**Product: four-wheel-drive robotic lawn mower without boundary wire**

**Who needs it**
- Municipal housing companies, which buy jointly by tender. Their caretakers look after many small gardens of up to 150 m², mostly fenced, some with steps.
- Laying a wire in each garden costs more than the mowing. One caretaker should carry the mower in, start it and move on.

**Goals**
- Stays on the grass and off drops by itself; turns on the spot
- Mows 150 m² on one charge
- Cutting width at least 200 mm
- Cutting height between 35 and 55 mm, adjustable by at least 5 mm
- Climbs and turns on a 40% slope

**Ratings**
- Blade 4,000 rpm; 43 W mean while mowing; 1.5 hours' run; 25.9 V nominal; IP44

**Limits**
- Fits a van locker 500 mm long, 450 mm wide and 250 mm high, ready to use
- At most 10 kg; one person lifts it, sometimes by one hand
- Outdoors in sun, dew and rain

**Must work with**
- The buyers' chargers: 29.4 V, 2 A, with two spring clips that open to 20 mm

**Safety and service**
- IEC 60335-2-107. The blade stands within 2 seconds of a stop.
- A stop control that works under a gloved hand, wherever it is struck
- The blade stops when someone takes hold to lift the mower
- Caretakers change wheels and blade with hand tools

**Volume and cost**
- 5,000 a year
- Factory cost at most €320. Tenders are scored on price first.

**Our shop**
- We make garden machinery: welding, machining, presses, sheet metal, painting and assembly in house. Regular suppliers cover castings, forgings, plastics, rubber, gears, springs, heat treatment, plating, electronics and wiring.

The designer's answer:

**What the slope and the turn ask of the wheels**

I size the drive for the full 10 kg, or 98 N. On a 40% slope, gravity pulls back with 36 N. I allow a tenth of the wheel load for drag in grass, another 9 N. With wheels of 87 mm radius that is 45.5 × 0.087 = 4.0 N m, or 2 N m a side.

Steered wheels would need swinging room and an actuator, and at usual steering angles still could not turn on the spot. So the two sides run at different speeds and the tyres scrub. With friction of 0.6 and axles 82.5 mm from the middle, the scrub moment is 0.6 × 98 × 0.0825 = 4.9 N m. Across a mean track of 324 mm that is 15 N, or 1.3 N m, a side. A turn on the slope needs 3.3 N m from one side. A gearmotor of 2 N m rated and 4 N m peak covers both cases; at 10 kg the climb takes all of its rating, at the drawn 8.45 kg 1.7 N m. Its 33 rpm gives 18 m/min.

**Wheels whose lugs overlap**

A short wheelbase keeps the scrub and the length down. Wheels of 174 mm set clear of each other by 10 mm need 184 mm between axles. Wheels of 155 mm would fit in 165 mm, but lower the axles by 9.5 mm; a 42 mm gearmotor would then hang to 56.5 mm above the ground, below the chassis floor and into the blade guard.

I keep 174 mm wheels at 165 mm and let the lug circles overlap by 9 mm. The lugs stand on one half of the tyre's 30 mm width. The tyre is turned round at one end, so the two rows pass with more than 7 mm between them. One tyre serves all four places.

**Two motors for four wheels**

Four gearmotors would avoid belts. But each is 98 mm long and reaches almost to the middle, so a second pair would take the battery's place. It would also add two motors and two motor drivers to a €320 product. The cost limit decides it: one brushed gearmotor a side, and a toothed belt to the other axle.

The belt is HTD 5M, 9 mm wide and 450 mm long, on two 24-tooth pulleys: 2 × 165 + 24 × 5 = 450. If one wheel hangs free, the other may take all 4 N m, which is 4 / 0.0191 = 210 N in the belt. The idler block slides 2 mm each way, so the belt goes on slack and is then tensioned by an 80 N pull on the axle.

Both axles are 15 mm stainless steel. The driven one runs in two 6802 bearings in a turned aluminium block. The same bore centres the gearmotor, whose keyed shaft floats in the axle and carries torque only. With the whole mower on one wheel, the outer bearing sees 98 × (48.5 + 16.2) / 16.2 = 391 N from the wheel, or 527 N together with the belt's peak pull. Both blocks sit on one 4 mm steel plate, which fixes the axles to each other independently of the plastic chassis.

**Charging through the hubs**

The clips need two bare terminals. Studs in the shell would need two more sealed holes. The idler axles already pass outside, so each ends in an M10 domed nut, 18.5 mm over its corners. The current runs through the axle to a bronze leaf on its inner end. The idler blocks are glass-filled PBT, which insulates the two poles from each other.

**Blade, height and guard**

At 4,000 rpm a 100 W motor gives 100 / 419 = 0.24 N m, so the blade sits directly on its shaft with no belt. Raising the whole motor would need a sliding seal. Instead the aluminium hub slides 6 mm on a feather key, and a set screw holds it; a long key reaches it through a slot in the guard. The four-pointed blade is hardened 420 steel, 2 mm thick. It cuts 240 mm and clears the guard's wall by more than 5 mm. Grass enters between combs whose tips lie 4 mm below the lowest blade position.

**Energy**

The run takes 43 × 1.5 = 64.5 Wh. Seven 18650 cells of 2.5 Ah in series would hold 25.9 × 2.5 = 64.8 Wh. That meets the rating with no reserve. A second row of cells would add some 0.3 kg and its cost, so the pack takes seven 3.5 Ah cells instead: aged to 80%, they still hold 25.9 × 3.5 × 0.8 = 72.5 Wh. They cost more and must bear the motors' peak current, so the pack is ordered for 15 A for a moment.

**A stop button that works at its rim**

A plain button pressed at its edge tips instead of sinking. Here the 43 mm cap is screwed to a 92 mm disc under the shell, and its stroke ends on ribs close to the stem. Pressed at the rim, it hinges on the disc's far edge, and the stem still moves 1.8 × 46 / (46 + 4.2) = 1.65 mm of its 1.8 mm. The switch opens at 0.8 mm, with 0.85 mm in hand at the rim. One that opens at 1.4 mm would have only 0.25 mm there. I allow 0.1 mm for the stem, 0.2 for the shell, 0.16 for the board and 0.2 for the switch, or 0.66 mm together. The 0.8 mm covers that at rest too, and the switch's own travel of 2.5 mm outlasts the stroke: 1.8 + 0.66 = 2.46 mm.

The button clears a latch, which drops a relay and parts all motors from the battery. The blade is then braked through a resistor and finally shorted, without the controller's program. Both handles are metal and sense a hand, which also stops the blade.

Without a key a child could start the mower, or anyone during a blade change. So a removable key bridges two contacts in series with the button's switch. Pulled, it clears the same latch and keeps it from being set. Its sealed socket opens downward through the tub's floor, beside the guard: out of the rain, and in sight of whoever turns the mower over to change the blade. On the shell, the key could hold a flat hand off the stop button.

**Keeping to the grass**

Three stainless electrodes under each end feel the grass. Four optical sensors, one ahead of each wheel, look for drops. The wheels have no encoders and the bumpers no switches; the board must judge a collision by motor current and its accelerometer. This saves parts but gives a coarser signal. Whether it suffices is open; if not, the bumpers need switches.

**Skin, sealing and processes**

A 2.5 mm ASA tub carries the drives, blade motor, battery and main board. The 3 mm ASA shell closes it on a sponge cord, squeezed from 4 to 2.8 mm. ASA keeps its colour in sun.

At 5,000 mowers there are 20,000 wheels, tyres and pulleys a year, so these are moulded, as are tub, shell, guard and belt covers. That asks for draft, even walls and rounded inside corners. The handles are die-cast. Plates, brackets and contact leaves are stamped. Axles, drive blocks and blade hub are turned, because their seats must run true and a casting would need the same cuts.

Gearmotors, blade motor, battery, belts, bearings, seals, sensors and connectors are bought.

**Leads, assembly and service**

Each side drive is built on its plate, belt tensioned and cover closed, before it goes into the tub. Then come blade motor, electrodes, key socket, battery and main board. The shell's leads have slack to lift it 200 mm before they are unplugged. The shell is screwed down, then guard, wheels and finally blade go on.

Plugs with different pin-outs don't interchange. The left and right motors do share a plug type, as do the two ends' grass sensors, and their drop sensors, so direction and sensors must be checked at the final test. A wheel comes off with one M10 screw or nut, the blade with four M5 screws. Because the lugs overlap, the motor-driven wheel must come off before the charging wheel beside it.

**Check against the brief**

- Size: met; 441 × 394 × 225 mm over bumpers, charging nuts and handles, in 500 × 450 × 250.
- Mass: met; the pieces sum to 8.45 kg of 10, to be weighed. One-handed lifting: to be tested, for the shell's bosses and screws and for a glove's room under the handle.
- Cutting width: met, 240 mm for 200. Height: met, 42 to 48 mm, within 35 to 55 and 6 mm for the 5 asked.
- Slope: torque met at 8.45 kg, with 1.7 of the gearmotors' 2 N m rating to climb and 2.8 of their 4 N m peak to turn. Grip is to be tested; for the turn the sum is short. At 10 kg gravity and scrub ask 18 + 15 = 33 N of one side, and friction of 0.6 gives 0.6 × 91 / 2 = 27 N. Turning in wide arcs, or tyres with more grip, must be worked out before release. At peak torque the belt's slack side goes loose, as it holds 40 N and loses 210 / 2 = 105 N. The pull on the axle must rise from 80 N toward 210 N; tooth jump is to be tested.
- Turning on the spot: met; scrub and drag take 1.3 + 0.4 = 1.7 N m a side, of 2 rated.
- 150 m² a charge: to be tested. It sweeps 18 × 0.24 × 90 = 389 m², but at random.
- 4,000 rpm and 25.9 V: met by the chosen motor, rated 4,000 rpm at 24 V, and pack, 7 × 3.7 V. 43 W and 1.5 hours: to be tested, as is the pack at its 15 A peak; by the sum above, an aged pack has 8 Wh in hand.
- IP44, and staying on grass and off drops: to be tested.
- Blade stop in 2 seconds: to be tested. If the logic supply fails, the resistor alone may take 2 to 4 seconds. So the circuit that shorts the motor has its own capacitor. It draws 10 mA and works from 11.7 V down to 9 V, which for 2 seconds takes 0.01 × 2 / 2.7 = 0.0074 F, or 7,400 µF. The capacitor has 10,000 µF, and 8,000 if it is 20% short. That leaves only 8% for cold and age: their loss must be reckoned, or a larger one fitted.
- Stop control: to be tested. By geometry the switch opens with 0.85 mm in hand at the rim, against 0.66 mm of tolerances. A hard blow there lands on only one or two of the ribs, whose strength is still to be calculated.
- Stop on lifting: to be tested.
- IEC 60335-2-107: to be tested. The key acts through the relay, which an assessor may question: a welded contact would leave the motors on the battery. A second relay in series must be added. Water in the empty socket must not pass for the key, and grass must not pull the key out.
- Charger: the clips open to 20 mm and fit the 18.5 mm nuts; 2 A through the axles and their contacts is to be tested. Hand tools: met, with hex keys of 3 and 6 mm and a 16 mm spanner.
- Cost: not costed, so €320 isn't shown; parts and work must be priced before tools are ordered. Two gearmotors instead of four, brushed motors, and one tyre, disc and pulley for all places serve it.

**Next steps**

1. Time the blade's stop on a first mower, also with the logic supply cut.
2. Strike its stop button at the rim, and try its key in wet grass.

design.py (build123d, millimetres) builds the pieces and their assembly, and ends with product, the parts list, where each made piece names the folder of its shop programs. Its other words: bodies: what moves as one, the first standing still; joins: how the copies of a body hold; joints: a tree, each at 0 in the pose drawn; holds_by: the pair that keeps a setting, or hand, or load; stops: copies that meet at the end of a range; couples: gears, screws, belts and cables; followers: pushed along until they touch; rolls: how it runs on the floor; springs: their two ends; cables: drawn only; order: each copy with the way it comes from, and how far; show: about six seconds of the product at work; along: threaded on before the wire is fixed; bends: pressed aside as the other moves; yearly: how many are made in a year; spec: the ratings, loads, sizes and flows of such a product; drives: what moves each axis. Part 1 of 3:

FILE: design.py
"""Four-wheel-drive robotic lawn mower without boundary wire. x: travel, the charging contacts at -x; y: across; z: up."""

import functools
import math

from build123d import *


# Axes
AXLE_X, AXLE_Z = 82.5, 87
CUT_HEIGHT, CUT_RANGE = 45, 3
STOP_TRAVEL = 1.8

# Inside corners of the mouldings: between two walls, and at the root of a rib or boss. The outside of a corner is round by one wall more
CORNER_R, ROOT_R = 1.3, 0.6

# Shell. Each rail is a lengthwise crease: its point on the middle plane, then the control points of its arch.
WALL, SHELL_EDGE, RAIL_FOOT = 3, 66, 48
CROWN = [(0, 0, 207.5), (60, 0, 206), (109, 0, 203.5), (163, 0, 195), (211, 0, 151), (214, 0, 100), (216, 0, 48)]
PANEL_EDGE = [(0, 87, 206.5), (60, 87, 205), (111, 87, 202.5), (161, 92, 195), (205, 100, 150), (208.5, 104, 98), (210.5, 107, 48)]
BAND_ROOT = [(0, 93, 189), (56, 90, 200), (109, 89, 198.5), (156, 94, 194), (201, 102, 147), (204.5, 106, 97), (206.5, 109, 48)]
BAND_EDGE = [(0, 127, 185), (59, 132, 196.5), (111, 131, 196.5), (153, 134, 194), (199, 140, 144), (200.5, 144, 95), (202.5, 147, 48)]
FENDER_ROOT = [(0, 134, 164), (61, 135, 191), (111, 133, 191.5), (150, 136, 190), (194, 142, 141), (196, 146, 94), (198, 149, 48)]
FENDER_EDGE = [(0, 160), (62, 187), (109, 187), (150, 189), (188, 139), (188, 89), (190, 48)]  # x, z on the skirt
SKIRT_Y, SKIRT_DRAFT = 181, 2
EDGE_ROUNDS, FENDER_ROUND = (1.6, 0.8, 1.6, 0.8), 6
ARCH_TIP, ARCH_KNEE = 135.5, (61, 172.5)
ARCH = [(82, 172.5), (110, 167.5), (133, 155.3), (151, 138), (162, 117), (166.3, 98), (168.5, SHELL_EDGE)]
SHELL_SCREWS = [(sx * 161, y) for sx in (-1, 1) for y in (-80, 0, 80)]
SHELL_CORNER_R, SHELL_ROOT_R = 1.5, 1  # the roots of rib and bosses are kept small, so that the glossy face doesn't sink

# Keypad and stop button
PAD_D, PAD_Z, PAD_BLEND, OVERLAY_T = 111, 203.5, 2.5, 0.2
KEYS, LAMPS = [(-40, 0), (40, 0)], [(-27, 0), (27, 0), (0, -33)]
KEY_WELL_D, KEY_WELL_DEPTH, KEY_H, KEY_GAP, LAMP_WINDOW_D = 18, 1.2, 13, 0.3, 7
CAP_D, CAP_TOP, CAP_WALL, CAP_GAP = 43, 212.3, 2, 2.5
CAP_H = CAP_TOP - CAP_GAP - OVERLAY_T - PAD_Z
CAP_POSTS, PLUNGER_Z, COLLAR_R = [(x, y) for x in (-5.5, 5.5) for y in (-6.7, 6.7)], 197.5, 13.5  # the collar takes a V-ring VA-25
COLLAR_GAP, STEM_RIBS = 2.4, 6  # the ribs at the stem end the stroke, and the collar stays clear of a tipped cap
RETAINER_D, RETAINER_T, RETAINER_Z = 92, 1, PAD_Z - WALL
RETAINER_KEY_HOLE, RETAINER_BOSS_HOLE = 8, 12  # round the keys and lamps, and round the key board's bosses
SPRING_D, SPRING_WIRE, SPRING_FREE = 10, 0.7, 13
BOARD_T = 1.6
KEY_BOARD, KEY_BOARD_Z, KEY_BOARD_SCREWS = (96, 84), PAD_Z - KEY_GAP - KEY_H - BOARD_T, [(x, y) for x in (-30, 30) for y in (-20, 20)]

# Handles
BOW_Y, BOW_WIDTH, BOW_TOP, BOW_T, BOW_FALL = 133, 23, 225, 4.2, 5.5
FOOT_HEEL, FOOT_TOE = (110, 194), (146, 180)  # x, z of the foot's top face
FOOT_PLAN = [(109.5, BOW_Y), (116, 92.5), (138.5, 95), (132, 138), (127, BOW_Y + BOW_WIDTH)]
HANDLE_SCREWS, HANDLE_SEAT, HANDLE_UNDER, HANDLE_BOSS_R = [(126, 104), (120, 141)], 176, 172.5, 5
FOOT_GAP = 0.5  # under the feet, so that the bosses seat first

# O-rings under what passes through the shell or the floor: cord, depth of the groove, bores
CORD, GLAND, SMALL_RING, MOTOR_RING = 1.5, 1.15, 4.5, 55

# Bumpers: stations of x, y, top, bottom, as the control points of five stretches from the middle to the side
BUMPER_END = 169.5
BUMPER = [[(220.5, 0, 80, 52), (220.5, 35, 80, 52), (218, 72, 80, 53), (213.5, 105, 81, 55.5)],
          [(213.5, 105, 81, 55.5), (213.2, 107, 81, 55.7), (212.9, 109, 88, 55.9), (212.5, 111, 88.5, 56)],
          [(212.5, 111, 88.5, 56), (209, 128, 91, 57.5), (204.5, 147, 95, 61), (198.5, 166, 98, 63)],
          [(198.5, 166, 98, 63), (194.5, 179, 100, 64), (190, 184.6, 100, 64), (180, 185, 100, 64)],
          [(180, 185, 100, 64), (176.5, 185.1, 100, 64), (173, 185.2, 100, 64), (BUMPER_END, 185.3, 100, 64)]]
STUDS_Y, STUD_Z, STUD_D = (-161, -126, -66, 0, 66, 126, 161), 73, 5

BADGE_AT, BADGE_TILT, BADGE_T, BADGE_BAR = (169, 169), 41, 2.2, 4.5
BADGE = [(-28.5, 0), (-21.5, -26), (21, -38), (30, 0), (21, 38), (-21.5, 26)]

# Wheels
LUGS, LUG_R, LUG_W, LUG_PLANE, LUG_TIP, LUG_ROOT = 17, 87, 22, 7.5, 5.2, 16
SCOOP_R, SCOOP_DEPTH = 6.6, 5.8
TYRE_R, TYRE_W, RIM_R, TYRE_GRIP = 62.3, 30, 56, 0.8
RIM_FLANGE, RIM_BOLT_R, RIM_BOLTS = 2.5, 51.2, 3
DISC_R, DISC_Y, DISC_T, DISH, HUB_FLAT_R = 58, 177, 2.6, 2.5, 25
WHEEL_PHASE = {"drive": -3.5, "idler": -2.5}
HUB_Y, HUB_FLOOR, HUB_DEPTH = DISC_Y - DISH, 3, 12
AXLE_D, AXLE_FLATS = 15, 13
HUB_BORE = 13
SPIGOT_D, SPIGOT_H = 12.9, HUB_FLOOR - 0.04  # the wheel's screw or washer seats on the axle's spigot and only nips the hub
RING_D, RING_T = (30.5, 49), 0.5

# Chassis tub with its seal groove
TUB_X, TUB_Y, TUB_R, TUB_Z, TUB_WALL, TUB_DRAFT = 146, 98, 12, 60, 2.5, 1
FLOOR_Z, BOSS_Z, SENSOR_BOSS_Z = TUB_Z + TUB_WALL, TUB_Z + 12.5, TUB_Z + 4.5
LEDGE_Z, LEDGE_W, LEDGE_RISE, LUG_Z, RIM_Z, LUG_T = 119, 14, 4, 151, 157, 4  # the ledge's rise in degrees is its slide's draft
GROOVE_W, GROOVE_WALL, GROOVE_CORNER_R = 4.2, 2.2, 1.1
SEAL_X, SEAL_Y, SEAL_R, SEAL_D, RIB_TIP = 150, 116, 16, 4, 2.2
RIB_Z = LUG_Z + 0.7 * SEAL_D
CUP_R, CUP_OPENING = 35, 29
VENT_AT, CHASSIS_GATE = (-133, 35), (0, 55)
MOTOR_GASKET_D = (60, 69)
CABLE_CLIP_Y = 60
INLET_Y, INLET_Z, INLET_D = 55, 100, 12.2  # cable glands M12 in the end walls

# Side drives. Distances from the middle plane, and places on the plate about the axles' height.
PLATE, PLATE_Y, PLATE_T = (272, 52), 108, 4
PLATE_OUT = PLATE_Y + PLATE_T
PLATE_SCREWS = [(x, v) for x in (-129, 129) for v in (-19, 19)]
WINDOW_D, COLLAR_D, GASKET_T, GASKET_GAP = 45, 51, 2, 1.4
GEAR_D, GEAR_PILOT, GEAR_BOLTS, GEAR_LENGTH, GEAR_SHAFT = 42, 25, 35, 98, 8  # 42 mm planetary gearmotor, four M4 on 35
GEAR_Y, GEAR_SHAFT_LENGTH, GEAR_KEY, PILOT_H, MOTOR_THREAD = 100, 20, (3, 13), 2, 11
KEY_W, KEY_RISE, KEYWAY_W, KEYWAY_DEPTH = 3, 1.2, 3.05, 1.4  # feather keys DIN 6885 3x3 on all three motors
TEETH, BELT_PITCH, BELT_W, BELT_Y = 24, 5, 9, 132  # HTD 5M: a belt of 450 mm on two pulleys of 24 teeth
PULLEY_R = TEETH * BELT_PITCH / (2 * math.pi) - 0.57
GROOVE_DEPTH, GROOVE_R, GROOVE_FLARE, TOOTH_TIP_R = 2.2, 1.6, 6, 0.5  # HTD 5M pulley groove
PULLEY_FACE, PULLEY_FLANGE, PULLEY_HUB, PULLEY_NOSE, PIN_D, PIN_AT = 10, 1.5, 22, 1.9, 3, 9.5
PULLEY_END = PIN_AT + 4
BEARING_D, BEARING_W, TIGHT_SEAT_D = 28, 7, 27.92  # 6902 ball bearings in the idler blocks
DRIVE_BEARING_D, DRIVE_BEARING_W, DRIVE_SEAT_D, BEARING_FLOAT = 24, 5, 24.02, 0.3  # 6802 ball bearings in the drive blocks
DRIVE_BEARINGS_Y = (GEAR_Y + PILOT_H + BEARING_FLOAT, 118.5)
DRIVE_LAND, NOSE_D, LIP_D, LIP_T = 17, 27.5, 21.5, 1.2
BLOCK_SCREWS, BLOCK_FLANGE, BLOCK_D, BLOCK_SLIDE = [(x, v) for x in (-26, 26) for v in (-12, 12)], 4, 34, 2
BLOCK_IN, BLOCK_OUT, IDLER_BEARING_Y, IDLER_LAND, IDLER_END = 88, 116.5, 109, 18, 83
COVER, COVER_CORNER, COVER_Y, COVER_WALL = (242, 51), 8.2, 142, 2.5
V_RING_Y, V_RING_W, V_RING_HOLE = 150, 4.5, 17  # V-ring VA-14
COVER_GASKET_T, COVER_GASKET_W, COVER_GAP = 3, 4, 2
EAR_X, EAR_W, EAR_T, EAR_SCREWS = 128, 28, 4.5, (-8, 8)
COVER_PEGS = [(-EAR_X, 0), (EAR_X, 0)]
COVER_SCREWS = [(x, v) for x, _ in COVER_PEGS for v in EAR_SCREWS]
AXLE_OUT, STUD_LENGTH = HUB_Y - HUB_FLOOR, 15.5
CLIP_GROOVE, CLIP_T = 12, 1.3  # DIN 6799

# Blade
BLADE_T, BLADE_BOLTS, BLADE_BORE, BEVEL = 2, 28, 16, 25
BLADE_ARM = [(21, -21), (113, -9), (120, 16), (66, 16), (56, 9), (34, 9)]
BLADE_PIN_R, BLADE_PIN_ANGLE, BLADE_TURN = 17, 30, 45  # the pin lies off every mirror line, so that the blade goes on one way only
SPINDLE_D, SPINDLE_FLAT, SET_SCREW_Z, SET_SCREW_LENGTH = 10, 3.5, 5, 16
SPINDLE_END_Z, SPINDLE_KEY_Z = 42, (47.5, 59.5)
HUB_PROFILE = [(BLADE_BORE / 2 - 0.05, -1.8), (BLADE_BORE / 2 - 0.05, 0), (20, 0), (20, 10), (10, 10), (10, 13), (16, 13), (16, 15)]
MOTOR_D, MOTOR_LENGTH, MOTOR_PILOT, MOTOR_BOLTS = 63, 95, 25, 45
MOTOR_PLATE, MOTOR_PLATE_T, MOTOR_PLATE_SCREWS = (72, 90), 3, [(x, y) for x in (-27, 27) for y in (-36, 36)]
CUP_Z, MOTOR_Z = BOSS_Z - GASKET_GAP, BOSS_Z + MOTOR_PLATE_T
GUARD_R, GUARD_T, GUARD_WALL, GUARD_LOW, GUARD_COMB, GUARD_CORNER_R = 128.5, 2.5, 3.5, 24, (38, 50), 1.5
KEY_SLOT_Y, KEY_SLOT_TOP = 32, 56.5  # these slots of the combs let a long key reach the height set screw
GUARD_SCREWS = [(x, y) for x in (-36, 36) for y in (-82, 82)]

# Battery, sensors and main board
BATTERY, BATTERY_X, PAD_T, PAD_SQUEEZED = (68, 132, 22), -84, 3, 2
STRAP_T, STRAP_W, STRAP_HOLES = 1, 20, 41.5
ELECTRODES = [(sx * 137, y) for sx in (-1, 1) for y in (-75, 0, 75)]
ELECTRODE_T, ELECTRODE_W, ELECTRODE_FOOT, ELECTRODE_DROP = 1.5, 30, (-7, 13), 20
DROP_SENSOR, DROP_X, DROP_Y, DROP_TOP, DROP_SCREWS = (8, 20, 22), 175.5, 155, 5, (-6, 6)  # one ahead of each wheel
BRACKET_T = 1.5
CONTACT_T, CONTACT_W, CONTACT_Y, CONTACT_H, CONTACT_HEAD = 0.4, 12, 75, 21, 1.5
MAIN_BOARD, MAIN_BOARD_X, MAIN_BOARD_Z = (90, 170), 86, 116
MAIN_BOARD_SCREWS = [(x, y) for x in (-39, 39) for y in (-64, 0, 64)]
# XT60 with pins or with sleeves on the board, JST VH, XH and PH: pitch, width beyond the outer pins, depth, height of the socket, height with its plug
PLUG_SIZES = {"XT60-M": (7.2, 8.4, 8.2, 16, 24), "XT60-F": (7.2, 8.4, 8.2, 8, 24), "VH": (3.96, 3.9, 8.5, 9.4, 16.5), "XH": (2.5, 4.9, 5.75, 7, 9.8), "PH": (2, 3.9, 4.5, 6, 8)}
# Sockets on the main board: family, ways, place, turn. Only sockets with the same pin-out take the same plug.
SOCKETS = {"battery": ("XT60-M", 2, (-35, -77), 0), "blade": ("XT60-F", 2, (-38.5, -22), 90), "charge": ("VH", 2, (-37, -50), 90),
           "near motor": ("XH", 2, (37, -52), 90), "far motor": ("XH", 2, (37, -30), 90), "encoder": ("XH", 3, (-39, 22), 90),
           "grass contact end": ("PH", 3, (-39, 36), 90), "grass plain end": ("PH", 3, (39, 36), 90), "drop contact end": ("PH", 4, (-39, 51), 90),
           "drop plain end": ("PH", 4, (39, 51), 90), "handles": ("PH", 5, (0, 72), 0), "thermistor": ("PH", 2, (-39, 10), 90), "keypad": ("PH", 8, (39, 17), 90), "safety key": ("PH", 6, (28, 74), 0)}
KEY_SOCKET = (0, 35.5)
SAFETY_KEY_AT, CAPACITOR_Y = (116, 85), -50  # the key in the tub's floor, beside the guard; the brake capacitor on the main board

# ---------------------------------------------------------------- curved skins

def slope(degrees):
    return math.tan(math.radians(degrees))


def flipped(points, sx=1, sy=1):
    return [Vector(p.X * sx, p.Y * sy, p.Z) for p in points]


def toward(rail, other, distance):
    """The rail moved so far toward its neighbour, where a rounded edge begins."""
    return [p + (q - p) * min(distance / (q - p).length, 0.42) for p, q in zip(rail, other)]


def sunk(rail, depth, inward=0.0):
    """A rail moved square to its arch by depth, and toward the middle by inward."""
    normals = [Vector(a.Z - b.Z, 0, b.X - a.X).normalized() for a, b in zip(rail, rail[1:])]
    ways = [Vector(0, 0, 1 / normals[0].Z), *((m + n) / (1 + m.dot(n)) for m, n in zip(normals, normals[1:])), Vector(1, 0, 0)]
    return [p - way * depth - Vector(0, inward, 0) for p, way in zip(rail, ways)]


def closed(faces):
    solid = Solid(Shell(faces))
    return solid.fix() if solid.volume > 0 else Solid(solid.wrapped.Reversed()).fix()


@functools.cache
def dome(depth=0.0):
    """The solid under the shell's outer face, or under a face that lies depth inside it: middle panel, two stepped bands a side, V valleys and flat skirts."""
    def rail(points, level=False):
        middle, knee, *arch = map(Vector, points)
        between = (middle + knee) / 2
        return [middle, Vector(between.X, between.Y, middle.Z) if level else between, knee, *arch]

    def on_skirt(points):
        return [Vector(p.X, SKIRT_Y - depth - (p.Z - SHELL_EDGE) * slope(SKIRT_DRAFT), p.Z) for p in points]

    crown = sunk(rail(CROWN, True), depth)
    creases = [sunk(rail(r, r is PANEL_EDGE), depth, 0.75 * depth) for r in (PANEL_EDGE, BAND_ROOT, BAND_EDGE, FENDER_ROOT)]
    fender = on_skirt(sunk(rail([(x, 0, z) for x, z in FENDER_EDGE]), depth))
    skirt = on_skirt(sunk(fender, FENDER_ROUND - 0.8 * depth))
    rails = [[2 * c - Vector(e.X, 0, e.Z) for c, e in zip(crown, creases[0])], *creases, fender]
    rounds = [[toward(r, before, size), r, toward(r, after, size)] for before, r, after, size in zip(rails, rails[1:], rails[2:], EDGE_ROUNDS)]
    rounds.append([toward(fender, creases[-1], FENDER_ROUND - 0.8 * depth), fender, skirt])
    strips = [*rounds, *([a[-1], b[0]] for a, b in zip(rounds, rounds[1:]))]
    strips += [[flipped(r, sy=-1) for r in strip] for strip in strips]
    strips.append([flipped(rounds[0][0], sy=-1), rails[0], rounds[0][0]])
    parts = (slice(0, 3), slice(2, None))
    faces = [Face.make_bezier_surface([flipped(r[part], sx) for r in strip]) for strip in strips for part in parts for sx in (1, -1)]
    for sy in (1, -1):
        edges = [Edge.make_bezier(*flipped(skirt[part], sx, sy)) for part in parts for sx in (1, -1)]
        faces.append(Face(Wire([*edges, Edge.make_line(*(flipped(skirt, sx, sy)[-1] for sx in (1, -1)))])))
    foot = [e for f in faces for e in f.edges() if all(abs((e @ t).Z - RAIL_FOOT) < 1e-4 for t in (0, 0.5, 1))]
    return closed([*faces, Face(Wire(foot))])


def dome_x(y, z, depth):
    """Where the dome's end lies at that place."""
    return max(p.X for p, _ in dome(depth).find_intersection_points(Axis((0, y, z), (1, 0, 0))))


def cone(radius, z0, z1, draft, at=(0, 0)):
    """A round boss or hole from z0, where it has that radius, narrowing toward z1."""
    high, base = abs(z1 - z0), Plane((*at, z0), z_dir=(0, 0, z1 - z0))
    return Solid.make_cone(radius, radius - high * slope(draft), high, base) if draft else Solid.make_cylinder(radius, high, base)


def both_ends(places):
    return [(sx * x, sy * y) for x, y in places for sx in (1, -1) for sy in (1, -1)]


def gland(bore, face, way, at):
    """The groove of an O-ring, sunk into a face toward +z or -z."""
    return cone(bore / 2 + CORD + 0.25, face, face + way * GLAND, 2, at)


def turned(profile):
    """A solid of revolution about z from (r, z) corners; a third size rounds that corner."""
    with BuildPart() as p:
        with BuildSketch(Plane.XZ) as section:
            Polygon(*(corner[:2] for corner in profile), align=None)
            for r, z, radius in (corner for corner in profile if len(corner) == 3):
                fillet(section.vertices().sort_by_distance((r, z, 0))[0], radius)
        revolve(axis=Axis.Z)
    return p.part


def drafted_box(x, y, radius, z0, z1, grow):
    """A box with round corners, of half sizes x and y at z0, whose sides stand out by grow at z1."""
    wide, narrow, more = (z1, z0, grow) if grow > 0 else (z0, z1, 0)
    with BuildPart() as p:
        with BuildSketch(Plane((0, 0, wide), x_dir=(1, 0, 0), z_dir=(0, 0, narrow - wide))):
            RectangleRounded(2 * (x + more), 2 * (y + more), radius + more)
        extrude(amount=abs(z1 - z0), taper=math.degrees(math.atan(abs(grow / (z1 - z0)))))
    return p.part


# ---------------------------------------------------------------- handles

def above_bow(drop):
    """All that lies above the handle's top face, lowered by drop."""
    (hx, hz), (tx, tz) = FOOT_HEEL, FOOT_TOE
    lower = drop * math.hypot(1, (hz - tz) / (tx - hx))
    way = Vector(0, 1, -slope(BOW_FALL))
    with BuildPart() as p:
        with BuildSketch(Plane(Vector(0, BOW_Y, 0) - way * 60, x_dir=(1, 0, 0), z_dir=(0, -1, 0))) as side:
            with BuildLine():
                ThreePointArc((-hx, hz - lower), (0, BOW_TOP - drop), (hx, hz - lower))
                Polyline((hx, hz - lower), (tx, tz - lower), (tx + 14, tz - lower - 2), (tx + 14, 260), (-tx - 14, 260), (-tx - 14, tz - lower - 2), (-tx, tz - lower), (-hx, hz - lower))
            make_face()
            fillet(side.vertices().filter_by(lambda v: abs(abs(v.X) - hx) < 0.01), 45)
        extrude(amount=110, dir=way)
    return p.part


def grown(corners, by):
    """The corners of an outline that runs counter-clockwise, moved outward."""
    points = [Vector(*c) for c in corners]
    normals = [Vector(b.Y - a.Y, a.X - b.X).normalized() for a, b in zip(points, points[1:] + points[:1])]
    return [tuple(p + (m + n) * (by / (1 + m.dot(n))))[:2] for p, m, n in zip(points, normals[-1:] + normals, normals)]


def handle_plan(grow, draft):
    """The handle's outline from above, as a drafted prism."""
    with BuildPart() as p:
        for z, by in ((170, grow), (230, grow - 60 * slope(draft))):
            with BuildSketch(Plane.XY.offset(z)) as plan:
                Polygon(*grown([*FOOT_PLAN, *[(-x, y) for x, y in FOOT_PLAN[::-1]]], by), align=None)
                fillet(plan.vertices().filter_by(lambda v: BOW_Y - 10 < v.Y < BOW_Y + 2 and abs(v.X) < 120), 1.6)
                fillet(plan.vertices().filter_by(lambda v: v.Y > BOW_Y + 3), 9 + by)
                fillet(plan.vertices().filter_by(lambda v: v.Y < 100), 2.2 + by)
        loft(ruled=True)
    return p.part


def handle_screws():
    return [(sx * x, y) for x, y in HANDLE_SCREWS for sx in (1, -1)]


def make_handle():
    with BuildPart() as p:
        add(handle_plan(0, 0.7))
        add(above_bow(0), mode=Mode.SUBTRACT)
        add(above_bow(BOW_T), mode=Mode.INTERSECT)
        top = [f for f in p.faces() if f.normal_at().Z > 0.5]
        fillet([e for f in top for e in f.edges() if sum(e in g.edges() for g in top) == 1], 1)
        for x, y in handle_screws():
            under = FOOT_HEEL[1] - (abs(x) - FOOT_HEEL[0]) * (FOOT_HEEL[1] - FOOT_TOE[1]) / (FOOT_TOE[0] - FOOT_HEEL[0]) - (y - BOW_Y) * slope(BOW_FALL) - BOW_T
            add(cone(HANDLE_BOSS_R + (under + 2.5 - HANDLE_SEAT) * slope(1.5), under + 2.5, HANDLE_SEAT, 1.5, (x, y)))
            add(cone(1.9, HANDLE_SEAT, under + 1.5, 1.5, (x, y)), mode=Mode.SUBTRACT)
        add(above_bow(0), mode=Mode.SUBTRACT)
    return p.part


# ---------------------------------------------------------------- shell

@functools.cache
def below_shell():
    """All that lies under the shell's lower edge, wheel arches included."""
    with BuildPart() as p:
        with BuildSketch(Plane.XZ) as side:
            with BuildLine():
                Polyline((0, 20), (0, ARCH_TIP), ARCH_KNEE, ARCH[0])
                Spline(*ARCH, tangents=((1, 0), (slope(3.5), -1)))
                Polyline(ARCH[-1], (260, SHELL_EDGE), (260, 20), (0, 20))
            make_face()
            mirror(about=Plane.YZ)
            fillet(side.vertices().filter_by(lambda v: abs(v.X) < 0.01 and v.Y > 100), 7)
            fillet(side.vertices().filter_by(lambda v: abs(abs(v.X) - ARCH_KNEE[0]) < 0.01), 12)
        extrude(amount=225, both=True)
        with Locations((0, 0, SHELL_EDGE)):
            Box(400, 2 * (SEAL_Y + 10), 200, align=(Align.CENTER, Align.CENTER, Align.MIN), mode=Mode.SUBTRACT)
    return p.part


COLLAR_TOP = CAP_TOP - CAP_WALL - COLLAR_GAP


@functools.cache
def shell_outside():
    """The dome with the keypad's recess, the wells that its film sinks into at the keys, the collar for the stop button's seal, and the pockets and wells of the handles' feet."""
    pocket = handle_plan(0.4, -1) & above_bow(BOW_T + FOOT_GAP)
    with BuildPart() as p:
        add(dome())
        add(cone(PAD_D / 2 + 0.3 + 8 * slope(14), PAD_Z + 8, PAD_Z, 14), mode=Mode.SUBTRACT)
        fillet(p.faces().filter_by(GeomType.CONE).edges().filter_by(lambda e: e.bounding_box().min.Z > PAD_Z + 1), PAD_BLEND)
        add([cone(KEY_WELL_D / 2, PAD_Z, PAD_Z - KEY_WELL_DEPTH, 20, at) for at in KEYS], mode=Mode.SUBTRACT)
        add([cone(LAMP_WINDOW_D / 2 + 0.2, PAD_Z, PAD_Z - OVERLAY_T, 10, at) for at in LAMPS], mode=Mode.SUBTRACT)
        add(turned([(COLLAR_R - 1.6, PAD_Z), (COLLAR_R, PAD_Z), (COLLAR_R - 0.06, COLLAR_TOP), (COLLAR_R - 1.5, COLLAR_TOP)]))
        add([pocket, pocket.rotate(Axis.Z, 180)], mode=Mode.SUBTRACT)
        add([cone(HANDLE_BOSS_R + 0.7 + 22 * slope(1), HANDLE_SEAT + 22, HANDLE_SEAT, 1, at) for at in both_ends(HANDLE_SCREWS)], mode=Mode.SUBTRACT)
        add([gland(SMALL_RING, HANDLE_SEAT, -1, at) for at in both_ends(HANDLE_SCREWS)], mode=Mode.SUBTRACT)
    return p.part


@functools.cache
def shell_room():
    """The room under the shell, less what hangs into it: pads, the sealing rib and screw bosses, with their roots rounded."""
    pad = handle_plan(2.8, -1) & above_bow(BOW_T + FOOT_GAP + 2.6)
    under_pad = PAD_Z - WALL
    rib = drafted_box(SEAL_X + RIB_TIP / 2, SEAL_Y + RIB_TIP / 2, SEAL_R + RIB_TIP / 2, RIB_Z, RIB_Z + 55, 55 * slope(0.55))
    rib -= drafted_box(SEAL_X - RIB_TIP / 2, SEAL_Y - RIB_TIP / 2, SEAL_R - RIB_TIP / 2, RIB_Z, RIB_Z + 55, -55 * slope(0.55))
    pilots = dome(WALL) & Compound([cone(1.75, LUG_Z, LUG_Z + 31, 0.55, at) for at in SHELL_SCREWS])
    with BuildPart() as p:
        add(dome(WALL))
        add(cone(PAD_D / 2 + 2.7 + 10 * slope(14), under_pad + 10, under_pad, 14), mode=Mode.SUBTRACT)
        fillet(p.edges(Select.NEW), SHELL_CORNER_R)
        add([pad, pad.rotate(Axis.Z, 180)], mode=Mode.SUBTRACT)
        add([rib, *(cone(HANDLE_BOSS_R + 3.2, HANDLE_SEAT + 20, HANDLE_UNDER, 1, at) for at in both_ends(HANDLE_SCREWS)),
             *(cone(4.5, LUG_Z + 30, LUG_Z, 0.55, at) for at in SHELL_SCREWS), *(cone(3.3, PAD_Z, KEY_BOARD_Z + BOARD_T, 1, at) for at in KEY_BOARD_SCREWS)], mode=Mode.SUBTRACT)
        fillet(p.edges(Select.NEW), SHELL_ROOT_R)
        add([*pilots.solids(), *(cone(1.2, KEY_BOARD_Z + BOARD_T, under_pad, 0.55, at) for at in KEY_BOARD_SCREWS)])
    return p.part


def shell_holes():
    """Holes for the keys, lamps, stop cap posts and handle screws."""
    return [*(cone(2.6, PAD_Z + 1, PAD_Z - WALL - 1, 1, at) for at in KEYS), *(cone(1.75, PAD_Z + 1, PAD_Z - WALL - 1, 1, at) for at in LAMPS),
            *(cone(3.1, PAD_Z + 1, RETAINER_Z - 1, 0.6, at) for at in CAP_POSTS), *(cone(2.5, HANDLE_SEAT + 1, HANDLE_UNDER - 1.5, 1, at) for at in both_ends(HANDLE_SCREWS))]


def stud_holes(sx):
    """Holes behind a bumper, for its studs."""
    return [Solid.make_cone(STUD_D / 2 + 0.1, STUD_D / 2, 10, Plane((sx * (dome_x(y, STUD_Z, 0) + 4), y, STUD_Z), z_dir=(-sx, 0, 0))) for y in STUDS_Y]


def make_shell():
    with BuildPart() as p:
        add(shell_outside())
        add(below_shell(), mode=Mode.SUBTRACT)
        add(shell_room(), mode=Mode.SUBTRACT)
        add([*shell_holes(), *stud_holes(1), *stud_holes(-1)], mode=Mode.SUBTRACT)
        with Locations((0, 0, PAD_Z)):
            Hole(STEM_HOLE / 2, WALL + 1)
    return p.part


# ---------------------------------------------------------------- bumper, badge, keypad, stop button

@functools.cache
def bumper_outside():
    """The bumper's rounded outer body, filled on its inner side."""
    faces, ends = [], []
    for stretch in BUMPER:
        def rail(shrink, top, bottom, lift=0.0):
            return [Vector(BUMPER_END + (x - BUMPER_END) * (1 - shrink / 52), y * (1 - shrink / 185), top * zt + bottom * zb + lift) for x, y, zt, zb in stretch]
        top, bottom = rail(1.2, 1, 0, -0.4), rail(1.6, 0, 1, 0.4)
        belly, top_in, bottom_in = rail(-1.2, 0.5, 0.5), rail(15, 1, 0, 1.5), rail(15, 0, 1, -1.5)
        upper = [toward(top, top_in, 2.8), top, toward(top, belly, 3)]
        lower = [toward(bottom, belly, 3.5), bottom, toward(bottom, bottom_in, 2.2)]
        strips = [[top_in, upper[0]], upper, [upper[2], belly, lower[0]], lower, [lower[2], bottom_in], [bottom_in, top_in]]
        faces += [Face.make_bezier_surface([flipped(r, sy=sy) for r in strip]) for strip in strips for sy in (1, -1)]
    for sy in (1, -1):
        ends.append(Face(Wire([Edge.make_bezier(*flipped([r[-1] for r in strip], sy=sy)) for strip in strips])))
    return closed(faces + ends)


def bumper_studs():
    """Barbed studs that snap through the shell."""
    studs = []
    for y in STUDS_Y:
        r, root = STUD_D / 2 - 0.05, dome_x(y, STUD_Z, 0)
        neck = root - min(dome_x(y + side * 3.2, STUD_Z, WALL) for side in (1, -1)) + 0.1
        studs.append(Plane((root, y, STUD_Z), z_dir=(-1, 0, 0)) * turned([(0, -1.8), (r, -1.8), (r, neck), (r + 0.7, neck), (r + 0.7, neck + 0.8), (r - 0.9, neck + 4), (0, neck + 4)]))
    return studs


def make_bumper():
    with BuildPart() as p:
        add(bumper_outside())
        add(dome(-0.1), mode=Mode.SUBTRACT)
        add(bumper_studs())
    return p.part


BADGE_PLACE = Pos(BADGE_AT[0], 0, BADGE_AT[1]) * Rot(0, BADGE_TILT, 0)


def badge_frame():
    with BuildPart() as p:
        with BuildSketch(Plane.XY.offset(-9)):
            Polygon(*BADGE, align=None)
        extrude(amount=14, taper=3)
        with BuildSketch(Plane.XY.offset(-9)):
            Polygon(*BADGE, align=None)
            offset(amount=-BADGE_BAR - 0.8, kind=Kind.INTERSECTION)
        extrude(amount=14, taper=-3, mode=Mode.SUBTRACT)
    return p.part


def under_badge(depth):
    return dome(depth).moved(BADGE_PLACE.inverse())


def make_badge():
    with BuildPart() as p:
        add(badge_frame())
        add(under_badge(-BADGE_T), mode=Mode.INTERSECT)
        add(under_badge(-0.1), mode=Mode.SUBTRACT)
    return p.part


OVERLAY_HOLE, LAMP_HOLE, STEM_HOLE = 2 * COLLAR_R + 9, 3.2, 5.5


def make_keypad_overlay():
    with BuildPart() as p:
        with BuildSketch():
            Circle(PAD_D / 2)
            Circle(OVERLAY_HOLE / 2, mode=Mode.SUBTRACT)
            with Locations(*LAMPS):
                Circle(LAMP_HOLE / 2, mode=Mode.SUBTRACT)
        extrude(amount=OVERLAY_T)
    return p.part


def make_lamp_window():
    with BuildPart() as p:
        with BuildSketch():
            Circle(LAMP_WINDOW_D / 2)
        extrude(amount=OVERLAY_T)
    return p.part


def make_stop_cap():
    """Origin at its rim. A stem presses the switch, and its ribs centre the spring and land on the shell; four posts guide it and take the retainer's screws."""
    rim, under = CAP_TOP - CAP_H, CAP_H - CAP_WALL
    with BuildPart() as p:
        add(cone(CAP_D / 2, 0, CAP_H, 2))
        fillet(p.edges().sort_by(Axis.Z)[-1], 4.2)
        add(cone(CAP_D / 2 - CAP_WALL, 0, under, 2), mode=Mode.SUBTRACT)
        fillet(p.edges().filter_by(GeomType.CIRCLE).filter_by(lambda e: abs(e.center().Z - under) < 0.01 and e.radius < CAP_D / 2 - CAP_WALL), 1.8)
        add(cone(2.1, under, PLUNGER_Z - rim, 0.6))
        with BuildSketch(Plane.XY.offset(under)):
            with PolarLocations(0, STEM_RIBS // 2, angular_range=180):
                Rectangle(SPRING_D - 2 * SPRING_WIRE - 0.2, 1.2)
        extrude(amount=STOP_TRAVEL - SPRING_FITTED, taper=0.6)
        for at in CAP_POSTS:
            add(cone(2.9, under, RETAINER_Z - rim, 0.55, at))
            add(cone(1.2, RETAINER_Z - rim, under - 0.3, 0.55, at), mode=Mode.SUBTRACT)
    return p.part


RETAINER_HOLES = [(5, (0, 0)), *((3.3, at) for at in CAP_POSTS), *((RETAINER_BOSS_HOLE, at) for at in KEY_BOARD_SCREWS),
                  *((RETAINER_KEY_HOLE, at) for at in sorted(set(both_ends(KEYS + LAMPS))))]


def make_cap_retainer():
    """Pressed at its rim, the cap hinges on this wide disc's far edge, and so stays nearly level. The holes are symmetric: it fits either way round."""
    with BuildPart() as p:
        with BuildSketch():
            Circle(RETAINER_D / 2)
            for d, at in RETAINER_HOLES:
                with Locations(at):
                    Circle(d / 2, mode=Mode.SUBTRACT)
        extrude(amount=RETAINER_T)
    return p.part


SPRING_FITTED = CAP_TOP - CAP_WALL - PAD_Z


def make_stop_spring():
    return ring(SPRING_D - 2 * SPRING_WIRE, SPRING_D, SPRING_FITTED)


# ---------------------------------------------------------------- wheels

RIM_END = DISH - TYRE_W + RIM_FLANGE
RIM_SCREWS = [(RIM_BOLT_R * math.cos(a), RIM_BOLT_R * math.sin(a)) for k in range(RIM_BOLTS) for a in [2 * math.pi * k / RIM_BOLTS]]


def wheel_disc_moulding():
    """Origin in the middle of its outer face, z outward. Ribs on its rim key the tyre. The melt enters through the floor of its hub."""
    rim_end, hub_end, edge = RIM_END, -HUB_FLOOR - HUB_DEPTH, DISH - 0.3
    with BuildPart() as p:
        add(turned([(0, 0), (HUB_FLAT_R, 0), (DISC_R - 5, edge), (DISC_R - 0.05, edge), (DISC_R, DISH - RIM_FLANGE), (RIM_R, DISH - RIM_FLANGE), (RIM_R - 0.25, rim_end), (RIM_R - 2.2, rim_end),
                    (RIM_R - 2.5, edge - DISC_T, CORNER_R), (HUB_FLAT_R, -DISC_T), (10.5, -DISC_T, CORNER_R), (10.3, hub_end), (0, hub_end)]))
        with BuildSketch(Plane.XY.offset(-HUB_FLOOR)):
            Circle(AXLE_D / 2 + 0.03)
            Rectangle(AXLE_FLATS + 0.06, AXLE_D + 1, mode=Mode.INTERSECT)
        extrude(amount=-HUB_DEPTH, taper=-0.55, mode=Mode.SUBTRACT)
        with BuildPart(mode=Mode.PRIVATE) as web:
            with BuildSketch(Plane.XY.offset(0.3 - DISC_T)):
                with Locations((32.3, 0)):
                    Rectangle(45, 1.8)
            extrude(amount=-10, taper=0.7)
            with BuildSketch(Plane.XZ):
                Polygon((HUB_FLAT_R, 0.3 - DISC_T), (RIM_R - 1.2, 0.3 - DISC_T), (RIM_R - 1.2, edge - DISC_T + 0.3), (DISC_R - 5, edge - DISC_T + 0.3), align=None)
            extrude(amount=0.9, both=True)
        add([cone(4, 0.5, rim_end, 0.55, at) for at in RIM_SCREWS])
        with PolarLocations(0, 6):
            add(web.part)
        fillet(p.edges(Select.NEW), ROOT_R)
        with BuildPart(mode=Mode.PRIVATE) as spoke:
            with BuildSketch(Plane.XZ):
                with BuildLine():
                    top = Line((HUB_FLAT_R + 0.5, 1.5), (DISC_R - 10, edge + 1.2))
                    TangentArc(top @ 1, (DISC_R - 0.5, edge + 0.1), tangent=top % 1)
                    Polyline((DISC_R - 0.5, edge + 0.1), (DISC_R - 0.5, edge - 0.4), (HUB_FLAT_R + 0.5, -0.4), top @ 0)
                make_face()
            extrude(amount=2, both=True)
            with BuildSketch(Plane.XY.offset(-0.4)):
                with Locations(((HUB_FLAT_R + DISC_R) / 2, 0)):
                    Rectangle(DISC_R - HUB_FLAT_R - 1, 3.6)
            extrude(amount=5, taper=8, mode=Mode.INTERSECT)
            with BuildSketch(Plane.XY.offset(DISH - RIM_FLANGE)):
                with Locations((RIM_R, 0)):
                    Rectangle(3, 3.6)
            extrude(amount=2 * RIM_FLANGE - TYRE_W, taper=0.6)
        with PolarLocations(0, LUGS):
            add(spoke.part)
        add([cone(1.5, rim_end, -1, 0.55, at) for at in RIM_SCREWS], mode=Mode.SUBTRACT)
    return p.part


def make_wheel_disc():
    with BuildPart() as p:
        add(wheel_disc_moulding())
        Hole(HUB_BORE / 2, HUB_FLOOR)
    return p.part


def make_rim_ring():
    """The rim's inner flange: it keeps the tyre on in skid turns."""
    with BuildPart() as p:
        add(cone(DISC_R - 0.1, 0, RIM_FLANGE, 1))
        add([cone(RIM_BOLT_R - 5, RIM_FLANGE, 0, 1), *(cone(2.1, RIM_FLANGE, 0, 1, at) for at in RIM_SCREWS)], mode=Mode.SUBTRACT)
    return p.part


def make_tyre():
    """Origin on the face beside the lugs, z through the tyre. Round scoops run out along the lugs' flanks. It is turned round on the contact-end wheels, so that the lugs pass each other."""
    bore, seat = RIM_R - TYRE_GRIP, DISC_R + 0.05
    with BuildPart() as p:
        with BuildPart(mode=Mode.PRIVATE) as lug:
            for r, z0, z1, wide in ((TYRE_R - 1.5, 0, LUG_ROOT, LUG_W - 1.6), (LUG_R + 0.5, LUG_PLANE - LUG_TIP / 2, LUG_PLANE + LUG_TIP / 2, LUG_W)):
                with BuildSketch(Plane.YZ.offset(r)):
                    half = [(wide / 2 - 0.5, z0), (wide / 2, LUG_PLANE), (wide / 2 - 0.5, z1)]
                    Polygon(*half, *[(-y, z) for y, z in half[::-1]], align=None)
            loft(ruled=True)
            Cylinder(LUG_R, 3 * TYRE_W, mode=Mode.INTERSECT)
            with Locations(*(Pos(0, 0, z) * Rot(0, 0, way * 180 / LUGS) * Rot(0, 90, 0) for way in (-1, 1) for z in (SCOOP_DEPTH - SCOOP_R, LUG_ROOT + SCOOP_R - SCOOP_DEPTH))):
                Cylinder(SCOOP_R, 2 * LUG_R + 10, mode=Mode.SUBTRACT)
            for z, r in ((10, 70), (18, 65.2), (TYRE_W - 1.5, TYRE_R + 0.7)):
                with BuildSketch(Plane.XY.offset(z)):
                    Polygon((TYRE_R - 2, -3.2), (r, -2.2), (r, 2.2), (TYRE_R - 2, 3.2), align=None)
            loft(ruled=True)
        add(turned([(seat, 0), (TYRE_R, 0), (TYRE_R + 2.4, LUG_PLANE - 0.7), (TYRE_R + 2.4, LUG_PLANE + 3), (TYRE_R + 0.2, TYRE_W - 0.5), (TYRE_R - 0.3, TYRE_W), (seat, TYRE_W),
                    (seat, TYRE_W - RIM_FLANGE), (bore, TYRE_W - RIM_FLANGE), (bore, RIM_FLANGE), (seat, RIM_FLANGE)]))
        with PolarLocations(0, LUGS):
            add(lug.part)
        with BuildSketch():
            with PolarLocations(RIM_R, LUGS):
                Rectangle(3.1, 3.6)
        extrude(amount=TYRE_W, mode=Mode.SUBTRACT)
    return p.part


def make_polarity_ring():
    return ring(*RING_D, RING_T)


# ---------------------------------------------------------------- chassis

def outboard(side, x, y, turn=0):
    """A place at the axles' height on one side (-1 or 1), with z pointing outward."""
    return Pos(x, side * y, AXLE_Z) * Rot(-90 * side, 0, 0) * Rot(0, 0, turn)


def on_circle(diameter, first=45):
    return [(diameter / 2 * math.cos(a), diameter / 2 * math.sin(a)) for a in map(math.radians, range(first, 360, 90))]


def tub_body(inset, top):
    """The tub's drafted body, which widens at a ledge above the drives. The ledge's two bends are concentric inside and outside."""
    def spread(z):
        return (z - TUB_Z) * slope(TUB_DRAFT) - inset

    low, ledge = TUB_Z + inset, LEDGE_Z + inset
    with BuildLine(mode=Mode.PRIVATE) as side:
        corners = [(TUB_Y + wider + spread(z), z) for wider, z in ((0, low), (0, ledge), (LEDGE_W, ledge + LEDGE_W * slope(LEDGE_RISE)), (LEDGE_W, top))]
        FilletPolyline(*corners, radius=(CORNER_R + inset, CORNER_R + TUB_WALL - inset))
    with BuildPart() as p:
        for stretch in side.wire().order_edges():
            steps = 1 if stretch.geom_type == GeomType.LINE else 4
            for y, z, _ in (stretch @ (k / steps) for k in range(steps + 1)):
                with BuildSketch(Plane.XY.offset(z)):
                    RectangleRounded(2 * (TUB_X + spread(z)), 2 * y, TUB_R + spread(z))
            loft()
        fillet(p.edges().group_by(Axis.Z)[0], 1)
    return p.part


def board_posts():
    return [(MAIN_BOARD_X + x, y) for x, y in MAIN_BOARD_SCREWS]


def strap_screws():
    return [(BATTERY_X + sx * STRAP_HOLES, 0) for sx in (-1, 1)]


def contact_screws():
    return [(-AXLE_X, side * CONTACT_Y) for side in (-1, 1)]


def inlets():
    """The places of the cable glands on the end walls, z outward."""
    x, lean = TUB_X + (INLET_Z - TUB_Z) * slope(TUB_DRAFT), 90 + TUB_DRAFT
    return [Pos(sx * x, side * INLET_Y, INLET_Z) * Rot(0, sx * lean, 0) for side in (-1, 1) for sx in (-1, 1)]


@functools.cache
def tub_room():
    """The room in the tub, less the motor's well, the board's posts, the battery's pocket, bosses and ribs."""
    length, width = BATTERY[0] / 2 + 0.4, BATTERY[1] / 2 + 0.4
    pocket = drafted_box(length + 1.7, width + 1.7, 3, FLOOR_Z - 1, BOSS_Z - 1.5, -0.15) - drafted_box(length, width, 1.3, FLOOR_Z - 1, BOSS_Z - 1.5, 0.15)
    fence = drafted_box(1, 4, 0.5, FLOOR_Z - 1, BOSS_Z + 1.5, -0.13)
    with BuildPart() as p:
        add(tub_body(TUB_WALL, RIM_Z + 1))
        add([cone(CUP_R + 0.5, FLOOR_Z - 1, CUP_Z, 3), *(cone(6.5, FLOOR_Z - 1, MAIN_BOARD_Z, 2.7, at) for at in board_posts())], mode=Mode.SUBTRACT)
        fillet(p.edges(Select.NEW), CORNER_R)
        add([*(cone(4, FLOOR_Z - 1, BOSS_Z, 1, at) for at in GUARD_SCREWS + strap_screws() + contact_screws()),
             *(cone(4.6, FLOOR_Z - 1, BOSS_Z, 1, at) for at in MOTOR_PLATE_SCREWS),
             *(Pos(x + sx * (CONTACT_W / 2 + 1.05), y) * fence for x, y in contact_screws() for sx in (-1, 1)),
             Pos(BATTERY_X, 0) * pocket,
             *(Pos(0, y) * drafted_box(44, 0.85, 0.5, FLOOR_Z - 1, FLOOR_Z + 5, -0.1) for y in (-46, 46))], mode=Mode.SUBTRACT)
        fillet(p.edges(Select.NEW), ROOT_R)
        add([cone(1.45, BOSS_Z, FLOOR_Z + 0.3, 0.6, at) for at in strap_screws() + contact_screws()])
        add([cone(1.45, MAIN_BOARD_Z, MAIN_BOARD_Z - 10, 0.6, at) for at in board_posts()])
        add([cone(1.75, BOSS_Z, FLOOR_Z - 0.6, 0.6, at) for at in MOTOR_PLATE_SCREWS])
        add([cone(5, FLOOR_Z - 1, SENSOR_BOSS_Z, 2, at) for at in ELECTRODES], mode=Mode.SUBTRACT)
    return p.part

def chassis_moulding():
    def round_seal(out, z, grow):
        return drafted_box(SEAL_X + out, SEAL_Y + out, SEAL_R + out, LUG_Z, z, grow)

    cup = turned([(0, TUB_Z), (CUP_R - 2, TUB_Z), (CUP_R - 2 - (CUP_Z - TUB_WALL - TUB_Z) * slope(3), CUP_Z - TUB_WALL, CORNER_R), (0, CUP_Z - TUB_WALL)])
    with BuildPart() as groove:
        add(round_seal(GROOVE_W / 2, RIM_Z, 0.15))
        add(round_seal(-GROOVE_W / 2, RIM_Z, -0.15), mode=Mode.SUBTRACT)
        fillet(groove.edges().group_by(Axis.Z)[0], GROOVE_CORNER_R)
    with BuildPart() as flange:
        add([round_seal(GROOVE_W / 2 + GROOVE_WALL, z, -0.15) for z in (LUG_Z - TUB_WALL, RIM_Z)])
        fillet(flange.edges().group_by(Axis.Z)[0], GROOVE_WALL)
    with BuildPart() as lug:
        add(Pos(-4, 0) * drafted_box(10.5, 9, 2, LUG_Z, LUG_Z - LUG_T, -0.1))
        for y in (-6.6, 6.6):
            for z, reach, thick in ((LUG_Z - LUG_T + 0.5, 18, 2), (LUG_Z - 24, 1.6, 1.4)):
                with BuildSketch(Plane.XY.offset(z)):
                    with Locations((-14.2 + reach / 2, y)):
                        Rectangle(reach, thick)
            loft()
    with BuildPart() as p:
        add(tub_body(0, LUG_Z))
        add(flange.part)
        fillet(p.edges(Select.NEW), CORNER_R)
        add([Pos(x, y) * Rot(0, 0, 180 * (x < 0)) * lug.part for x, y in SHELL_SCREWS])
        add(groove.part, mode=Mode.SUBTRACT)
        for side in (-1, 1):
            wall = outboard(side, 0, 0)
            add([wall * cone(COLLAR_D / 2 + 0.2, TUB_Y - 1, PLATE_Y - GASKET_GAP, 1, (x, 0)) for x in (-AXLE_X, AXLE_X)])
            fillet(p.edges(Select.NEW), ROOT_R)
            add([wall * cone(4.3, TUB_Y - 1, PLATE_Y, 1, at) for at in PLATE_SCREWS])
            fillet(p.edges(Select.NEW), ROOT_R)
            add([wall * cone(WINDOW_D / 2 + 0.25, PLATE_Y, TUB_Y - 5, 1, (x, 0)) for x in (-AXLE_X, AXLE_X)], mode=Mode.SUBTRACT)
            add([wall * cone(1.75, PLATE_Y, TUB_Y + 0.4, 0.6, at) for at in PLATE_SCREWS], mode=Mode.SUBTRACT)
        add(tub_room(), mode=Mode.SUBTRACT)
        add([cup, *(cone(4.2, TUB_Z, MAIN_BOARD_Z - 12.5, 2.7, at) for at in board_posts())], mode=Mode.SUBTRACT)
        add(cone(CUP_OPENING, CUP_Z - TUB_WALL, CUP_Z, 1), mode=Mode.SUBTRACT)
        add([cone(1.45, TUB_Z, BOSS_Z - 2.5, 0.6, at) for at in GUARD_SCREWS], mode=Mode.SUBTRACT)
        add([cut for at in ELECTRODES for cut in (cone(2.25, TUB_Z, SENSOR_BOSS_Z, 1, at), gland(SMALL_RING, TUB_Z, 1, at))], mode=Mode.SUBTRACT)
        add(cone(2.25, TUB_Z, FLOOR_Z, 1, VENT_AT), mode=Mode.SUBTRACT)
        fence = drafted_box(4.5, 0.8, 0.5, TUB_Z, TUB_Z - ELECTRODE_T, -0.1)
        add([cone(3.2, TUB_Z, TUB_Z - ELECTRODE_T, 3, CHASSIS_GATE), *(Pos(x, y + side * (ELECTRODE_W / 2 + 1.2)) * fence for x, y in ELECTRODES for side in (-1, 1))])
        add([cone(2.45, LUG_Z - LUG_T, LUG_Z, 1, at) for at in SHELL_SCREWS], mode=Mode.SUBTRACT)
    return p.part


def make_chassis():
    with BuildPart() as p:
        add(chassis_moulding())
        with Locations(*inlets(), Pos(*SAFETY_KEY_AT, TUB_Z)):
            Cylinder(INLET_D / 2, 4 * TUB_WALL, mode=Mode.SUBTRACT)
    return p.part


@functools.cache
def guard_room():
    """The blade's room, and all that lies under the guard's combs and side skirts."""
    low, high = GUARD_COMB
    comb = [(112, GUARD_LOW), (108, low)]
    for y in range(96, 0, -16):
        top = KEY_SLOT_TOP if y == KEY_SLOT_Y else high
        comb += [(y + 4.5, low), (y + 3.5, top), (y - 3.5, top), (y - 4.5, low)]
    comb += [(4.5, low), (3.5, high)]
    with BuildPart() as p:
        add(cone(GUARD_R - GUARD_WALL + (TUB_Z - 15) * slope(3), 15, TUB_Z - GUARD_T, 3))
        fillet(p.edges().sort_by(Axis.Z)[-1], GUARD_CORNER_R)
        with BuildSketch(Plane.YZ):
            edge = [(160, 10), (160, GUARD_LOW), *comb]
            Polygon(*edge, *[(-y, z) for y, z in edge[::-1]], align=None)
        extrude(amount=160, both=True)
    return p.part


def make_blade_guard():
    with BuildPart() as p:
        add(cone(GUARD_R + (TUB_Z - 20) * slope(3), 20, TUB_Z, 3))
        fillet(p.edges().sort_by(Axis.Z)[-1], GUARD_CORNER_R + GUARD_T)
        for x, side in ((x, side) for x in (-14, 0, 14) for side in (-1, 1)):
            for z, reach, thick in ((20, 139, 2.2), (TUB_Z - 6, 135, 1.5)):
                with BuildSketch(Plane.XY.offset(z)):
                    with Locations((x, side * (reach + 124) / 2)):
                        Rectangle(thick, reach - 124)
            loft()
            fillet(p.edges(Select.NEW).filter_by(lambda e: e.bounding_box().size.Z > 1), ROOT_R)
        add(guard_room(), mode=Mode.SUBTRACT)
        add([cone(CUP_R - 2, TUB_Z, TUB_Z - GUARD_T, 1), cone(4.5, TUB_Z, TUB_Z - GUARD_T, 1, CHASSIS_GATE), *(cone(2.1, TUB_Z, TUB_Z - GUARD_T, 1, at) for at in GUARD_SCREWS)], mode=Mode.SUBTRACT)
    return p.part


# ---------------------------------------------------------------- side drive

def block_screws():
    return [(x - AXLE_X, v) for x, v in BLOCK_SCREWS]


def gear_screws():
    return [(x + AXLE_X, v) for x, v in on_circle(GEAR_BOLTS)]


PLATE_CORNER, PEG_HOLE = 5, 4.1
PLATE_SLOTS = [(BLOCK_D + 1, 2 * BLOCK_SLIDE, (-AXLE_X, 0)), (PEG_HOLE, 2, COVER_PEGS[0])]  # width, length between centres, place
PLATE_HOLES = [(NOSE_D + 0.4, (AXLE_X, 0)), *((4.8, at) for at in PLATE_SCREWS), (PEG_HOLE, COVER_PEGS[1])]
PLATE_DRILLED = [(4.5, at) for at in gear_screws()]
PLATE_TAPS = block_screws() + COVER_SCREWS  # the block's holes lead into the dry room; their screws' thread lock seals them


def make_drive_plate():
    with BuildPart() as p:
        with BuildSketch():
            RectangleRounded(*PLATE, PLATE_CORNER)
            for width, length, at in PLATE_SLOTS:
                with Locations(at):
                    SlotCenterToCenter(length, width, mode=Mode.SUBTRACT)
            for d, at in PLATE_HOLES + PLATE_DRILLED + [(4, at) for at in PLATE_TAPS]:
                with Locations(at):
                    Circle(d / 2, mode=Mode.SUBTRACT)
        extrude(amount=PLATE_T)
    return p.part


GASKET_D = (WINDOW_D - 1, COLLAR_D + 1)


def make_drive_gasket():
    return ring(*GASKET_D, GASKET_T)


def make_motor_gasket():
    return ring(*MOTOR_GASKET_D, GASKET_T)


COVER_GASKET = [((COVER[0] + 2 * more, COVER[1] + 2 * more), COVER_CORNER + more) for more in (0.5, 0.5 - COVER_GASKET_W)]  # size and corner, outside and inside


def make_cover_gasket():
    (outside, outer_corner), (inside, inner_corner) = COVER_GASKET
    with BuildPart() as p:
        with BuildSketch():
            RectangleRounded(*outside, outer_corner)
            RectangleRounded(*inside, inner_corner, mode=Mode.SUBTRACT)
        extrude(amount=COVER_GASKET_T)
    return p.part


def idler_block(stock):
    """Origin on the flange's seat, z outward. Its slots set the belt's tension. stock: what is left in the bearing seats for boring."""
    inner, outer, seat = BLOCK_IN - PLATE_OUT, BLOCK_OUT - PLATE_OUT, TIGHT_SEAT_D / 2
    first, second, r = inner + BEARING_W, IDLER_BEARING_Y - PLATE_OUT, BLOCK_D / 2
    with BuildPart() as p:
        with BuildSketch():
            RectangleRounded(2 * BLOCK_SCREWS[-1][0] + 14, 2 * BLOCK_SCREWS[-1][1] + 14, 6)
        extrude(amount=BLOCK_FLANGE, taper=1)
        with BuildSketch():
            with Locations(*BLOCK_SCREWS):
                SlotOverall(4.5 + 2 * BLOCK_SLIDE, 4.5)
        extrude(amount=BLOCK_FLANGE, taper=-1, mode=Mode.SUBTRACT)
        add([cone(r, 0, inner, 0.6), cone(r, 0, outer, 1)])
        add(turned([(0, inner), (seat + 0.5, inner), (seat - stock, inner + 0.5 + stock), (seat - 1.4 * stock, first), (12.5, first), (12.8, second),
                    (seat - 1.4 * stock, second), (seat - stock, outer - 0.5 - stock), (seat + 0.5, outer), (0, outer)]), mode=Mode.SUBTRACT)
    return p.part


def make_idler_block():
    return idler_block(0)


DRIVE_FLANGE, DRIVE_SEAT_DEPTH, PILOT_SEAT_D = PLATE_Y - GEAR_Y, DRIVE_BEARINGS_Y[1] + DRIVE_BEARING_W - GEAR_Y, GEAR_PILOT + 0.03
DRIVE_BLOCK_LENGTH = DRIVE_SEAT_DEPTH + LIP_T
DRIVE_BLOCK_BORE = [(PILOT_SEAT_D + 0.6, 0), (PILOT_SEAT_D, 0.3), (PILOT_SEAT_D, PILOT_H + 0.1), (DRIVE_SEAT_D, PILOT_H + 0.6), (DRIVE_SEAT_D, DRIVE_SEAT_DEPTH), (LIP_D, DRIVE_SEAT_DEPTH)]  # diameter, depth


def make_drive_block():
    """Origin on the gearmotor's face, z outward. One bore centres the gearmotor and carries both bearings, which are shut in between its lip and the gearmotor's pilot."""
    nose, end = NOSE_D / 2, DRIVE_BLOCK_LENGTH
    with BuildPart() as p:
        add(turned([*((d / 2, z) for d, z in DRIVE_BLOCK_BORE), (LIP_D / 2, end), (nose - 0.5, end), (nose, end - 0.5), (nose, DRIVE_FLANGE), (GEAR_D / 2, DRIVE_FLANGE), (GEAR_D / 2, 0)]))
        add([cone(2.25, 0, DRIVE_FLANGE, 0, at) for at in on_circle(GEAR_BOLTS)], mode=Mode.SUBTRACT)
    return p.part


def pulley_teeth(less):
    """The toothed section, smaller all round by less."""
    flank, radius, bottom = Vector(1, 0).rotate(Axis.Z, GROOVE_FLARE), GROOVE_R + less, PULLEY_R - GROOVE_DEPTH - less
    root = Vector(bottom + radius, 0) + flank.rotate(Axis.Z, 90) * radius
    tip = root + flank * GROOVE_DEPTH
    with BuildSketch() as groove:
        with BuildLine():
            ThreePointArc(root, (bottom, 0), (root.X, -root.Y))
            Polyline(root, tip, (tip.X, -tip.Y), (root.X, -root.Y))
        make_face()
    with BuildSketch() as teeth:
        Circle(PULLEY_R - less)
        with PolarLocations(0, TEETH):
            add(groove.sketch, mode=Mode.SUBTRACT)
        fillet(teeth.vertices().filter_by(lambda v: math.hypot(v.X, v.Y) > PULLEY_R - less - 0.01), TOOTH_TIP_R - less)
    return teeth.sketch


def pulley_moulding():
    """Origin in the belt's middle plane. Flange and nose lie toward -z and the hub toward +z, so that the belt slides on from the hub's side."""
    half, back = PULLEY_FACE / 2, -PULLEY_FACE / 2 - PULLEY_FLANGE
    with BuildPart() as p:
        loft([Pos(0, 0, z) * pulley_teeth(less) for z, less in ((-half, 0), (half, 0.1))], ruled=True)
        add(turned([(0, half), (14.2, half), (14, 1.3 - half), (0, 1.3 - half)]), mode=Mode.SUBTRACT)
        add([cone(PULLEY_R + 3, -half, back, 1), cone(PULLEY_HUB / 2 + 0.15, -half, PULLEY_END, 0.55), cone(8.8, back, back - PULLEY_NOSE, 1)])
        add([cone(AXLE_D / 2 + 0.08 + abs(z + half) * slope(0.55), z, -half, 0.55) for z in (PULLEY_END, back - PULLEY_NOSE)], mode=Mode.SUBTRACT)
    return p.part


def make_pulley():
    with BuildPart() as p:
        add(pulley_moulding())
        with Locations(Pos(0, 0, PIN_AT) * Rot(90, 0, 0)):
            Cylinder(PIN_D / 2, 30, mode=Mode.SUBTRACT)
    return p.part


@functools.cache
def cover_room():
    """The belt's room, with a dome and a hole for each axle."""
    floor, face = COVER_Y - COVER_WALL - PLATE_OUT, V_RING_Y - PLATE_OUT
    boss = turned([(0, floor - 1), (14.3, floor - 1), (14.1, face - COVER_WALL, CORNER_R), (V_RING_HOLE / 2 + 0.05, face - COVER_WALL), (V_RING_HOLE / 2, face), (0, face)])
    with BuildPart() as p:
        add(drafted_box(COVER[0] / 2 - 2.2, COVER[1] / 2 - 2.2, COVER_CORNER - 2.2, COVER_GAP, floor, -0.35))
        fillet(p.edges().group_by(Axis.Z)[-1], CORNER_R)
        add([Pos(x, 0) * boss for x in (-AXLE_X, AXLE_X)])
        fillet(p.edges(Select.NEW), CORNER_R + COVER_WALL)
    return p.part


def ear_holes():
    return [cone(2.45, EAR_T, 0, 1, at) for at in COVER_SCREWS]
